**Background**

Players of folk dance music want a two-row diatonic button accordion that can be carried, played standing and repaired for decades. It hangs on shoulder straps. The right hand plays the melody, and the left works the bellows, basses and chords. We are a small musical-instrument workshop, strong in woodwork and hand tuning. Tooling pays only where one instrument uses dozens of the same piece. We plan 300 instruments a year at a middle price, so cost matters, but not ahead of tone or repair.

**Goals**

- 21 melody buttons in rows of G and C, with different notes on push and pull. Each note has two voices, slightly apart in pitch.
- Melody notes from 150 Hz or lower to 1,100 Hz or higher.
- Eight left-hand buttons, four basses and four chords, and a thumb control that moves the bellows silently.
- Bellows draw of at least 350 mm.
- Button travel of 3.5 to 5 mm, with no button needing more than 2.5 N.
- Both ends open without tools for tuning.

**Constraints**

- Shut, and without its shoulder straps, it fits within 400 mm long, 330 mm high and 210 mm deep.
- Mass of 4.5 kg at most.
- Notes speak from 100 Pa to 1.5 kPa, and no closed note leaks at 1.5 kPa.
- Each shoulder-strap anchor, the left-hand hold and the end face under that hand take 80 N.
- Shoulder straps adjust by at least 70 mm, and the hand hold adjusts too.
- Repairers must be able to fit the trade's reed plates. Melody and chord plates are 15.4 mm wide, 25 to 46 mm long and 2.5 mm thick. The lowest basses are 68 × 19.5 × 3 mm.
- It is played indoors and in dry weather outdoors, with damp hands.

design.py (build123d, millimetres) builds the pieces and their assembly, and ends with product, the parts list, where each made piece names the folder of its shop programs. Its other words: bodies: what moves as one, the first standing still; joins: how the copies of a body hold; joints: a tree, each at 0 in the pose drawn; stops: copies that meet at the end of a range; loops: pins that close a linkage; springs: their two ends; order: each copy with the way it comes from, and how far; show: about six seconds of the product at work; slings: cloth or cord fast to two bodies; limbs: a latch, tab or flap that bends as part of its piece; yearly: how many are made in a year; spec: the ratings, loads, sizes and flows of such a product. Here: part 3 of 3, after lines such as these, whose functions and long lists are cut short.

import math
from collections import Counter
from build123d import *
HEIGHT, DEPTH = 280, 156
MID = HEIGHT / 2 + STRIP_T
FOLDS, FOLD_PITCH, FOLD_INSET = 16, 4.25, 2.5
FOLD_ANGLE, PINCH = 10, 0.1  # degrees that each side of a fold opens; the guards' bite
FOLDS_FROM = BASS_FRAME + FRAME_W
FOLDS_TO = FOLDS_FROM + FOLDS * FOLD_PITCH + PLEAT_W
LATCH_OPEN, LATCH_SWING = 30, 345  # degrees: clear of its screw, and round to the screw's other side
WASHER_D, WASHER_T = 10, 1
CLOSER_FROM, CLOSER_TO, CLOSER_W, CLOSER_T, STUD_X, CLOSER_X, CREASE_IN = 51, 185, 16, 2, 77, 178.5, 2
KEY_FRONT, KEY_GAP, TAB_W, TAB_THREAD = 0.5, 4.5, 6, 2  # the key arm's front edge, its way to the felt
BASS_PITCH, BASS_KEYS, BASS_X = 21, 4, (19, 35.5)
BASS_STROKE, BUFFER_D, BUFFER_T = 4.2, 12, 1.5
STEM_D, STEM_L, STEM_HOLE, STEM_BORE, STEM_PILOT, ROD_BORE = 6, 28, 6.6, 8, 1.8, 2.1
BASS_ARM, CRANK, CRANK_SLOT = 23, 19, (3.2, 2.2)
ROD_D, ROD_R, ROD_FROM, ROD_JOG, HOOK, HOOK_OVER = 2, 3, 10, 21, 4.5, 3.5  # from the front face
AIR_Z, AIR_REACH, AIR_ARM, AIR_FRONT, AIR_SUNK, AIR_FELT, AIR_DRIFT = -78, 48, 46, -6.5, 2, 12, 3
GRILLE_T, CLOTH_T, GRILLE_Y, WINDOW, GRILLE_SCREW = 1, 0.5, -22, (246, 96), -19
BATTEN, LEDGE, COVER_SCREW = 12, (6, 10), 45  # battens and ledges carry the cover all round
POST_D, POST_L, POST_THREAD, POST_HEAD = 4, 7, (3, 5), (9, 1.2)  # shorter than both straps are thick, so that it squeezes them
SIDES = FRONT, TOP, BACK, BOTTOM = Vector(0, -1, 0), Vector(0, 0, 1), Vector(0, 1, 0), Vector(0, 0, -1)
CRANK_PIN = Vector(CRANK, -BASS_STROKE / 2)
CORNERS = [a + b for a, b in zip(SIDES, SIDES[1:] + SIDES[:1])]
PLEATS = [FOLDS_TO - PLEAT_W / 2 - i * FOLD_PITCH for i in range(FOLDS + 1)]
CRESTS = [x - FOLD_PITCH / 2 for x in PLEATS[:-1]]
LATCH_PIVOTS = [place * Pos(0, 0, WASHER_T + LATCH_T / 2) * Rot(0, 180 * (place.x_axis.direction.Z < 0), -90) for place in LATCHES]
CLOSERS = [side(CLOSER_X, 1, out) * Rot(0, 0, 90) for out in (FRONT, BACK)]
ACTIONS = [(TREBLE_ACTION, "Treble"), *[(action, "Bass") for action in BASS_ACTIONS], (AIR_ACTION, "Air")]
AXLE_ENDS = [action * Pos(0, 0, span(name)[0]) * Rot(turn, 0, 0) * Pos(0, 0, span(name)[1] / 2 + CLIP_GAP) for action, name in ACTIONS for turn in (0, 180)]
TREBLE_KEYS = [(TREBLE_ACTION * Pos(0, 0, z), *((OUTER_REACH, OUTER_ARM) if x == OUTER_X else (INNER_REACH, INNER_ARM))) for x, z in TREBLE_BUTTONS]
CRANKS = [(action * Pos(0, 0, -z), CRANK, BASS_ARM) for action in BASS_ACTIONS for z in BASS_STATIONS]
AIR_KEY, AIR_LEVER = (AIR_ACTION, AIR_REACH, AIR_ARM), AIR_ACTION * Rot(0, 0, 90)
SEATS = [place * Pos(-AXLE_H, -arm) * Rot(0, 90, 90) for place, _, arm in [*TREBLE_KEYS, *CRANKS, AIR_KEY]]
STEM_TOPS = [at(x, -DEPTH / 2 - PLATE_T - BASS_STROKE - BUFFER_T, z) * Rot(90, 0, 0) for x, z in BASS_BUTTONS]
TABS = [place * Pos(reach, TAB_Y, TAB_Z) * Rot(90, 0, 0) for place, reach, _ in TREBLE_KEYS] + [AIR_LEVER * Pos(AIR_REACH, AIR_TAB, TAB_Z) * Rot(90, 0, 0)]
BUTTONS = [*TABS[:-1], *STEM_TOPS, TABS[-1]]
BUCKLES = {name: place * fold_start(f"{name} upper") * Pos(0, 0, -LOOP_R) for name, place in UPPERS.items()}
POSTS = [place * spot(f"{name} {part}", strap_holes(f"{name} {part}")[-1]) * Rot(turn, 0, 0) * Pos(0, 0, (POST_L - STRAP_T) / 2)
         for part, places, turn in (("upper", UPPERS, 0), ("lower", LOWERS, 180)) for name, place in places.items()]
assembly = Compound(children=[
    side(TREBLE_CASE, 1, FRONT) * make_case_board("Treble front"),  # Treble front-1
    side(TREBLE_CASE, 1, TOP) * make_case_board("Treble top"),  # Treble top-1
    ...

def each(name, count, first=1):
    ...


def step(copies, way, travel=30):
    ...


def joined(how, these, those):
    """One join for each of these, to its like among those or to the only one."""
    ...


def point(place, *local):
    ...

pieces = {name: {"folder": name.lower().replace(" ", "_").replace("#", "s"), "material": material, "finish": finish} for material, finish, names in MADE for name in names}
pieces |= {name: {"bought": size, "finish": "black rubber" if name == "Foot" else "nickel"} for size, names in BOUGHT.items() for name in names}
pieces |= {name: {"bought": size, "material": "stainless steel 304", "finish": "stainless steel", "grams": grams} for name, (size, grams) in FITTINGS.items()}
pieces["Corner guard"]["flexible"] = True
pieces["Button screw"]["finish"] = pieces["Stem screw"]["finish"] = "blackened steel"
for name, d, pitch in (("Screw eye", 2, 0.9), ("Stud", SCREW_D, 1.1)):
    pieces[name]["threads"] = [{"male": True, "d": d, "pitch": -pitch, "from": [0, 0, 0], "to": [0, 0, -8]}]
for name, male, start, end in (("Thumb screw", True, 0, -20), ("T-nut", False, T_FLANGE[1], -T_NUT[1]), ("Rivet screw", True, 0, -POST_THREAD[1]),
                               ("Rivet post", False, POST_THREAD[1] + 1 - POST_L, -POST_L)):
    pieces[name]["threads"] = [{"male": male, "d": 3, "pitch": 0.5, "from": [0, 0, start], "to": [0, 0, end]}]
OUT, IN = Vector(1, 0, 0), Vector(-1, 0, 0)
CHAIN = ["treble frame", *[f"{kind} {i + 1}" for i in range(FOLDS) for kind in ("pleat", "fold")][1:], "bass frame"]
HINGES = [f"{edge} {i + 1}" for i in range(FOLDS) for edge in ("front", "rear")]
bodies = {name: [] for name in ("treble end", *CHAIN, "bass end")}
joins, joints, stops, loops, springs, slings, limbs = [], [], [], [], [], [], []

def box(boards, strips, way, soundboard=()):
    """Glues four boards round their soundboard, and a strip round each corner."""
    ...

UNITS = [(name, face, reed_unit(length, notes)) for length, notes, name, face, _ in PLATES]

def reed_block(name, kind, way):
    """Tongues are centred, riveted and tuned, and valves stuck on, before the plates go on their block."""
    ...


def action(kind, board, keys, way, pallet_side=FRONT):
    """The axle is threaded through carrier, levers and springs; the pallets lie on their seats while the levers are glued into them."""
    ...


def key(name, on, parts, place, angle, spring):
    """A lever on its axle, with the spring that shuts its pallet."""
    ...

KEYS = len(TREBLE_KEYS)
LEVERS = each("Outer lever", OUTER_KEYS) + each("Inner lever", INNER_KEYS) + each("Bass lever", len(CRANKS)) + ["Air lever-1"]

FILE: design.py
ACTION_PARTS = list(zip(LEVERS, each("Treble spring", KEYS) + each("Bass spring", len(CRANKS)) + ["Air spring-1"],
                        each("Pallet", len(SEATS) - 1) + ["Air pallet-1"], each("Pallet facing", len(SEATS) - 1) + ["Air facing-1"]))
CRANK_ANGLE, AIR_ANGLE = 2 * math.degrees(math.atan(BASS_STROKE / 2 / CRANK)), math.degrees(KEY_GAP / (AIR_REACH + TAB_W / 2))

for k, ((place, reach, _), (lever, spring, *pallet)) in enumerate(zip([*TREBLE_KEYS, *CRANKS, AIR_KEY], ACTION_PARTS), 1):
    button = f"Button-{k}"
    if k <= KEYS:
        key(f"key {k}", "treble end", [lever, *pallet, button, f"Button screw-{k}"], place, math.degrees(KEY_GAP / (reach + TAB_W / 2)), spring)
        stops.append({"joint": f"key {k}", "at": joints[-1]["range"][1], "between": [lever, "Key felt-1"]})
    elif reach == AIR_REACH:
        key("air", "bass end", [lever, *pallet, button, f"Button screw-{len(TABS)}"], place, AIR_ANGLE, spring)
        stops.append({"joint": "air", "at": AIR_ANGLE, "between": [lever, "Air felt-1"]})
    else:
        i = k - KEYS
        rod = (each("Outer rod", BASS_KEYS) + each("Inner rod", BASS_KEYS))[i - 1]
        key(f"crank {i}", "bass end", [lever, *pallet], place, CRANK_ANGLE, spring)
        bodies[f"bass {i}"] = [button, f"Stem screw-{i}", f"Stem-{i}", f"Button felt-{i}", rod, f"Rod clip-{i}"]
        joins += [[rod, f"Stem-{i}", "glue"], [f"Button felt-{i}", button, "glue"], [f"Rod clip-{i}", rod, "clamp"]]
        joints.append({"name": f"bass {i}", "type": "slide", "on": "bass end", "moves": f"bass {i}", "at": point(STEM_TOPS[i - 1], 0, 0, -STEM_L / 2), "axis": list(BACK), "range": [0, BASS_STROKE]})
        joints[-2]["after"] = joints[-1]["after"] = dict.fromkeys(HINGES, 0)  # they play at any draw of the bellows
        loops.append({"between": [f"crank {i}", f"bass {i}"], "type": "slot", "at": point(place, CRANK_PIN), "axis": list(TOP), "along": list(OUT)})
        stops.append({"joint": f"bass {i}", "at": BASS_STROKE, "between": [f"Button felt-{i}", "Button plate-1"]})

# Once both closing straps are unsnapped, the bellows draws 420 mm
STRAP_OFF, folding = {"front strap": 150, "rear strap": 150}, []
last_tapes = ["Treble frame side-1", "Frame end-1", "Treble frame side-2", "Frame end-2"]
last_caps = each("Corner filler", 4)
joins += joined("glue", each("Corner filler", 8), [f"{end} frame side-{k}" for end in ("Treble", "Bass") for k in (1, 2, 2, 1)])
for i, x in enumerate(PLEATS):
    pleats, tapes = ([f"{kind} {piece}-{2 * i + k}" for k in (1, 2) for kind in ("Long", "Short")] for piece in ("pleat", "tape"))
    near, far = ([f"{kind} card-{4 * i + wall + k}" for k in (1, 2) for kind in ("Long", "Short")] for wall in (0, 2))
    gussets, caps, guards = (each(name, 4, 4 * i + 1) for name in ("Gusset", "Corner cap", "Corner guard"))
    bodies[CHAIN[2 * i]] += pleats + gussets
    before, behind = CHAIN[max(2 * i - 1, 0)], CHAIN[min(2 * i + 1, 2 * FOLDS)]
    bodies[before] += near
    bodies[behind] += far
    slings += [[copy, before, behind] for copy in pleats + gussets]
    if i < FOLDS:
        bodies[CHAIN[2 * i + 1]] += tapes + caps + guards
        joins += joined("glue", caps, tapes) + joined("glue", caps, tapes[1:] + tapes[:1]) + joined("clamp", guards, caps)  # pinched on with pliers
        joints += [{"name": HINGES[k], "type": "hinge", "flexes": tape, "on": CHAIN[k], "moves": CHAIN[k + 1], "at": [CRESTS[i], out.Y * (DEPTH / 2 - FOLD_INSET), MID],
                    "axis": list(OUT.cross(-out)), "range": [0, FOLD_ANGLE], "after": STRAP_OFF} for k, tape, out in ((2 * i, tapes[0], FRONT), (2 * i + 1, tapes[2], BACK))]
    else:
        tapes, caps = ["Bass frame side-1", "Frame end-3", "Bass frame side-2", "Frame end-4"], each("Corner filler", 4, 5)
    joins += joined("glue", gussets, pleats) + joined("glue", gussets, pleats[1:] + pleats[:1]) + joined("glue", near + far, 2 * pleats)
    joins += joined("glue", near + pleats * (i > 0), 2 * last_tapes) + joined("glue", far + pleats * (i < FOLDS), 2 * tapes)
    joins += joined("glue", gussets, last_caps) + joined("glue", gussets, caps)
    folding += [step(layer, IN, 10) for layer in (near, pleats, far)]
    last_tapes, last_caps = tapes, caps
folding += [step(each("Gusset", 4 * len(PLEATS))[k::4], out, 40) for k, out in enumerate(CORNERS)]
folding += [step(each(f"{kind} tape", 2 * FOLDS)[k::2], out, 10) for kind, outs in (("Long", (FRONT, BACK)), ("Short", (TOP, BOTTOM))) for k, out in enumerate(outs)]
folding += [step(each(name, 4 * FOLDS)[k::8], out, 16) for name in ("Corner cap", "Corner guard") for k, out in enumerate(2 * CORNERS)]
for k, name in enumerate(STRAP_OFF):
    root = -WASHER_D
    limbs.append({"name": name, "of": f"Closing strap-{k + 1}", "box": [[CLOSER_FROM - CLOSER_X - 1, -CLOSER_W, -1], [root, CLOSER_W, CLOSER_T + 1]],
                  "at": point(CLOSERS[k], root, 0, CLOSER_T), "axis": list(Plane(CLOSERS[k]).y_dir), "range": [0, STRAP_OFF[name]], "with": [f"Snap socket-{k + 1}"]})
joins += joined("stake", each("Snap socket", 2), each("Closing strap", 2))
joins += joined("glue", each("Latch washer", 8, 9), [f"{end} {board}-1" for end in ("Treble", "Bass") for board in ("front", "front", "back", "back")])
joins += joined("glue", each("Frame gasket", 2), ["Treble frame side-1", "Bass frame side-1"])
joins += joined("glue", each("Cleat", 10), ["Treble soundboard-1"] * 4 + ["Bass soundboard-1"] * 4 + ["Treble top-1", "Treble bottom-1"])
joins += joined("glue", each("Batten", 2), ["Bass top-1", "Bass bottom-1"]) + joined("glue", each("Foot", 4), "Bass cover-1")
joins += joined("glue", each("Ledge", 2), ["Bass front-1", "Bass back-1"]) + joined("press", each("T-nut", 2), "Batten-2")
joins += joined("glue", ["Key felt-1", "Lever guide-2"], "Keyboard housing-1")
joins += joined("glue", ["Lever guide-1", "Air felt-1", "Grille cloth-1"], ["Treble soundboard-1", "Bass soundboard-1", "Grille-1"])

treble_frame = box(["Treble frame side-1", "Frame end-1", "Treble frame side-2", "Frame end-2"], each("Frame corner", 4), IN) + [step("Frame gasket-1", OUT), step(each("Corner filler", 4), IN)]
bass_frame = box(["Bass frame side-1", "Frame end-3", "Bass frame side-2", "Frame end-4"], each("Frame corner", 4, 5), OUT) + [step("Frame gasket-2", IN), step(each("Corner filler", 4, 5), OUT)]
# The reed blocks are clamped first, so that the pallets are bedded on the soundboards as these will stay
treble_end = [
    *box([f"Treble {board}-1" for board in ("front", "top", "back", "bottom")], each("Treble corner", 4), OUT, ["Treble soundboard-1"]),
    step("Bracket-1", TOP), step(each("Bracket screw", 2), TOP), step(each("Bracket washer", 2), BOTTOM), step(each("Lock nut", 2), BOTTOM),
    step("Lug-1", TOP), step(each("Lug screw", 2), BOTTOM), step(each("Lock nut", 2, 3), TOP),
    step(each("Cleat", 4), IN), *reed_block("G", "G", IN), *reed_block("C", "C", IN), step(each("Block clamp", 4), IN), step(each("Clamp screw", 4), IN),
    step("Lever guide-1", OUT, 50), *action("Treble", "Treble soundboard-1", ACTION_PARTS[:KEYS], OUT),
    {"group": "keyboard", "steps": [step("Keyboard housing-1", FRONT), step(["Key felt-1", "Lever guide-2"], FRONT)]}, step("@keyboard", OUT, 90), step(each("Housing screw", 3), BACK),
    {"put": ["Face plate-1"], "path": [[0, -10, 0], [70, 0, 0]]}, step(each("Face screw", 6), FRONT), step(each("Button", KEYS), FRONT), step(each("Button screw", KEYS), FRONT), step("Screw eye-1", TOP),
    step(each("Cleat", 2, 9), OUT), {"group": "grille", "steps": [step("Grille-1", OUT), step("Grille cloth-1", IN)]},
    {"put": ["@grille"], "path": [[CLOTH_T + 0.2, 0, 0], [0, -130, 0]]}, step(each("Grille screw", 2), OUT),
]
bass_end = [
    *box([f"Bass {board}-1" for board in ("front", "top", "back", "bottom")], each("Bass corner", 4), IN, ["Bass soundboard-1"]),
    step(each("Cleat", 4, 5), OUT), *reed_block("Outer", "Bass", OUT), *reed_block("Inner", "Bass", OUT), step(each("Block clamp", 4, 5), OUT), step(each("Clamp screw", 4, 5), OUT),
    *action("Bass", "Bass soundboard-1", ACTION_PARTS[KEYS:KEYS + BASS_KEYS], IN), *action("Bass", "Bass soundboard-1", ACTION_PARTS[KEYS + BASS_KEYS:-1], IN),
    step("Air felt-1", IN, 50), *action("Air", "Bass soundboard-1", ACTION_PARTS[-1:], IN, IN), step(f"Button-{len(BUTTONS)}", IN), step(f"Button screw-{len(TABS)}", IN),
    step("Button plate-1", FRONT), step(each("Plate screw", 2), FRONT),
    *[{"put": each(rod, BASS_KEYS), "path": [[0, 0, -HOOK], [-50, 0, 0]]} for rod in ("Outer rod", "Inner rod")],
    {"put": each("Rod clip", 8), "path": [[0, 0, HOOK_OVER], [-20, 0, 0]]}, step(each("Stem", 8), FRONT, 40), step(each("Button felt", 8), FRONT),
    step(each("Button", 8, KEYS + 1), FRONT), step(each("Stem screw", 8), FRONT),
    {"group": "batten", "steps": [step("Batten-2", IN), step(each("T-nut", 2), OUT)]}, step("@batten", IN), step("Batten-1", IN), step(each("Ledge", 2), IN),
    step("Bass cover-1", IN), step(each("Cover screw", 4), IN), step(each("Foot", 4), IN),
    step("Hand strap-1", IN + TOP), step("Strap plate-1", TOP), step(each("Top strap screw", 2), TOP), step("Strap plate-2", IN), step(each("Thumb screw", 2), IN),
]
order = [
    *treble_frame, *folding, {"group": "second frame", "steps": bass_frame}, step("@second frame", IN),
    {"group": "treble", "steps": treble_end}, step("@treble", OUT, 70), {"group": "bass", "steps": bass_end}, step("@bass", IN, 90),
]
for k, out in enumerate((FRONT, BACK)):
    order += [step([copy for i, copy in enumerate(each(name, count)) if i // 2 % 2 == k], out) for name, count in (("Latch washer", 16), ("Latch", 8), ("Wave washer", 8), ("Latch screw", 16))]
    order += [{"group": f"closer {k + 1}", "steps": [step(f"{name}-{k + 1}", out) for name in ("Closing strap", "Snap socket")]}]
    order += [step(copy, out) for copy in (f"Stud-{k + 1}", f"@closer {k + 1}", f"Strap washer-{k + 1}", f"Strap screw-{k + 1}")]
for k, name in enumerate(BUCKLES, 1):
    upper, lower, buckle, keeper = f"{name} upper strap-1", f"{name} lower strap-1", f"Buckle-{k}", f"Keeper-{k}"
    joins += joined("tie", [upper, buckle, keeper, lower], ["Bracket-1", upper, upper, "Lug-1"])
    post = [step(f"Rivet post-{i}", Plane(POSTS[i - 1]).z_dir, POST_L + 1) for i in (k, k + 2)]
    order += [{"group": f"{name} strap", "steps": [step(upper, TOP), post[0]]}, {"put": [f"@{name} strap"], "in_place": "threaded"},
              {"put": [buckle, keeper], "along": upper}, {"put": [lower], "in_place": "threaded"}, post[1]]
order += [step(f"Rivet screw-{k}", -Plane(place).z_dir, POST_L) for k, place in enumerate(POSTS, 1)]


def copies_in(steps):
    return [copy for s in steps for copy in (copies_in(s["steps"]) if "group" in s else s["put"]) if copy[0] != "@"]


bodies["bass end"] += [copy for copy in copies_in(bass_end) if not any(copy in body for body in bodies.values())]
bodies["treble frame"] += copies_in(treble_frame) + [copy for name in ("Closing strap", "Snap socket", "Strap washer", "Strap screw") for copy in each(name, 2)]
bodies["bass frame"] += copies_in(bass_frame) + each("Stud", 2)

# With its four latches swung aside, each end comes off the bellows for tuning
for first, end, on, moves in ((1, "treble", "treble end", "treble frame"), (5, "bass", "bass frame", "bass end")):
    for k in range(first, first + 4):
        bodies[f"latch {k}"] = [f"Latch-{k}"]
        bodies[f"{end} frame"] += [f"Latch washer-{k}", f"Wave washer-{k}", f"Latch screw-{k}"]
        bodies[f"{end} end"] += [f"Latch washer-{k + 8}", f"Latch screw-{k + 8}"]
        joints.append({"name": f"latch {k}", "type": "hinge", "on": f"{end} frame", "moves": f"latch {k}", "at": point(LATCH_PIVOTS[k - 1], 0, 0, 0),
                       "axis": list(-Plane(LATCH_PIVOTS[k - 1]).z_dir), "range": [0, LATCH_SWING], "holds_by": [f"Wave washer-{k}", f"Latch-{k}"]})
    joints.append({"name": f"{end} joint", "type": "slide", "on": on, "moves": moves, "at": [FOLDS_TO, 0, MID], "axis": list(IN), "range": [0, 90], "comes_out": True,
                   "after": {f"latch {k}": LATCH_OPEN for k in range(first, first + 4)}, "holds_by": [f"Latch-{first}", f"Latch screw-{first + 8}"]})
RANGE = {joint["name"]: joint["range"][1] for joint in joints}


def play(drawn, down, up, seconds):
    move = dict.fromkeys(HINGES, drawn * FOLD_ANGLE)
    return {"move": move | {name: RANGE[name] for name in down} | {name: 0 for name in up}, "seconds": seconds}


PULL, PUSH = ["key 6", "key 7", "key 8", "bass 1", "bass 2"], ["key 14", "key 15", "key 16", "bass 3", "bass 4"]
product = {
    "name": "Two-row diatonic button accordion", "yearly": 300, "pieces": pieces, "bodies": bodies, "joins": joins, "joints": joints,
    "stops": stops, "loops": loops, "springs": springs, "slings": slings, "limbs": limbs, "order": order,
    "spec": {"grams": 3900, "loads": [{"on": copy, "newtons": 80, "way": list(way)} for copy, way in (("Bracket-1", TOP), ("Lug-1", TOP), ("Lug-1", BOTTOM), ("Hand strap-1", IN), ("Bass cover-1", OUT))],
             "flows": [{"of": "air", "bar": 0.015, "in": [(FOLDS_FROM + FOLDS_TO) / 2, 0, MID + AIR_Z - 30], "out": [BATTEN, 0, MID + AIR_Z - 30],
                        "open": {"air": AIR_ANGLE}, "shut": {"air": 0}, "bore": 4}]},
    "show": [{"move": STRAP_OFF, "seconds": 0.7}, play(0.05, PULL, [], 0.3), play(0.6, [], [], 1.7), play(0.6, PUSH, PULL, 0.3), play(0.2, [], [], 1.5),
             play(0.15, ["air"], PUSH, 0.3), play(0, [], [], 0.5), {"move": {"air": 0, **dict.fromkeys(STRAP_OFF, 0)}, "seconds": 0.7}],
}
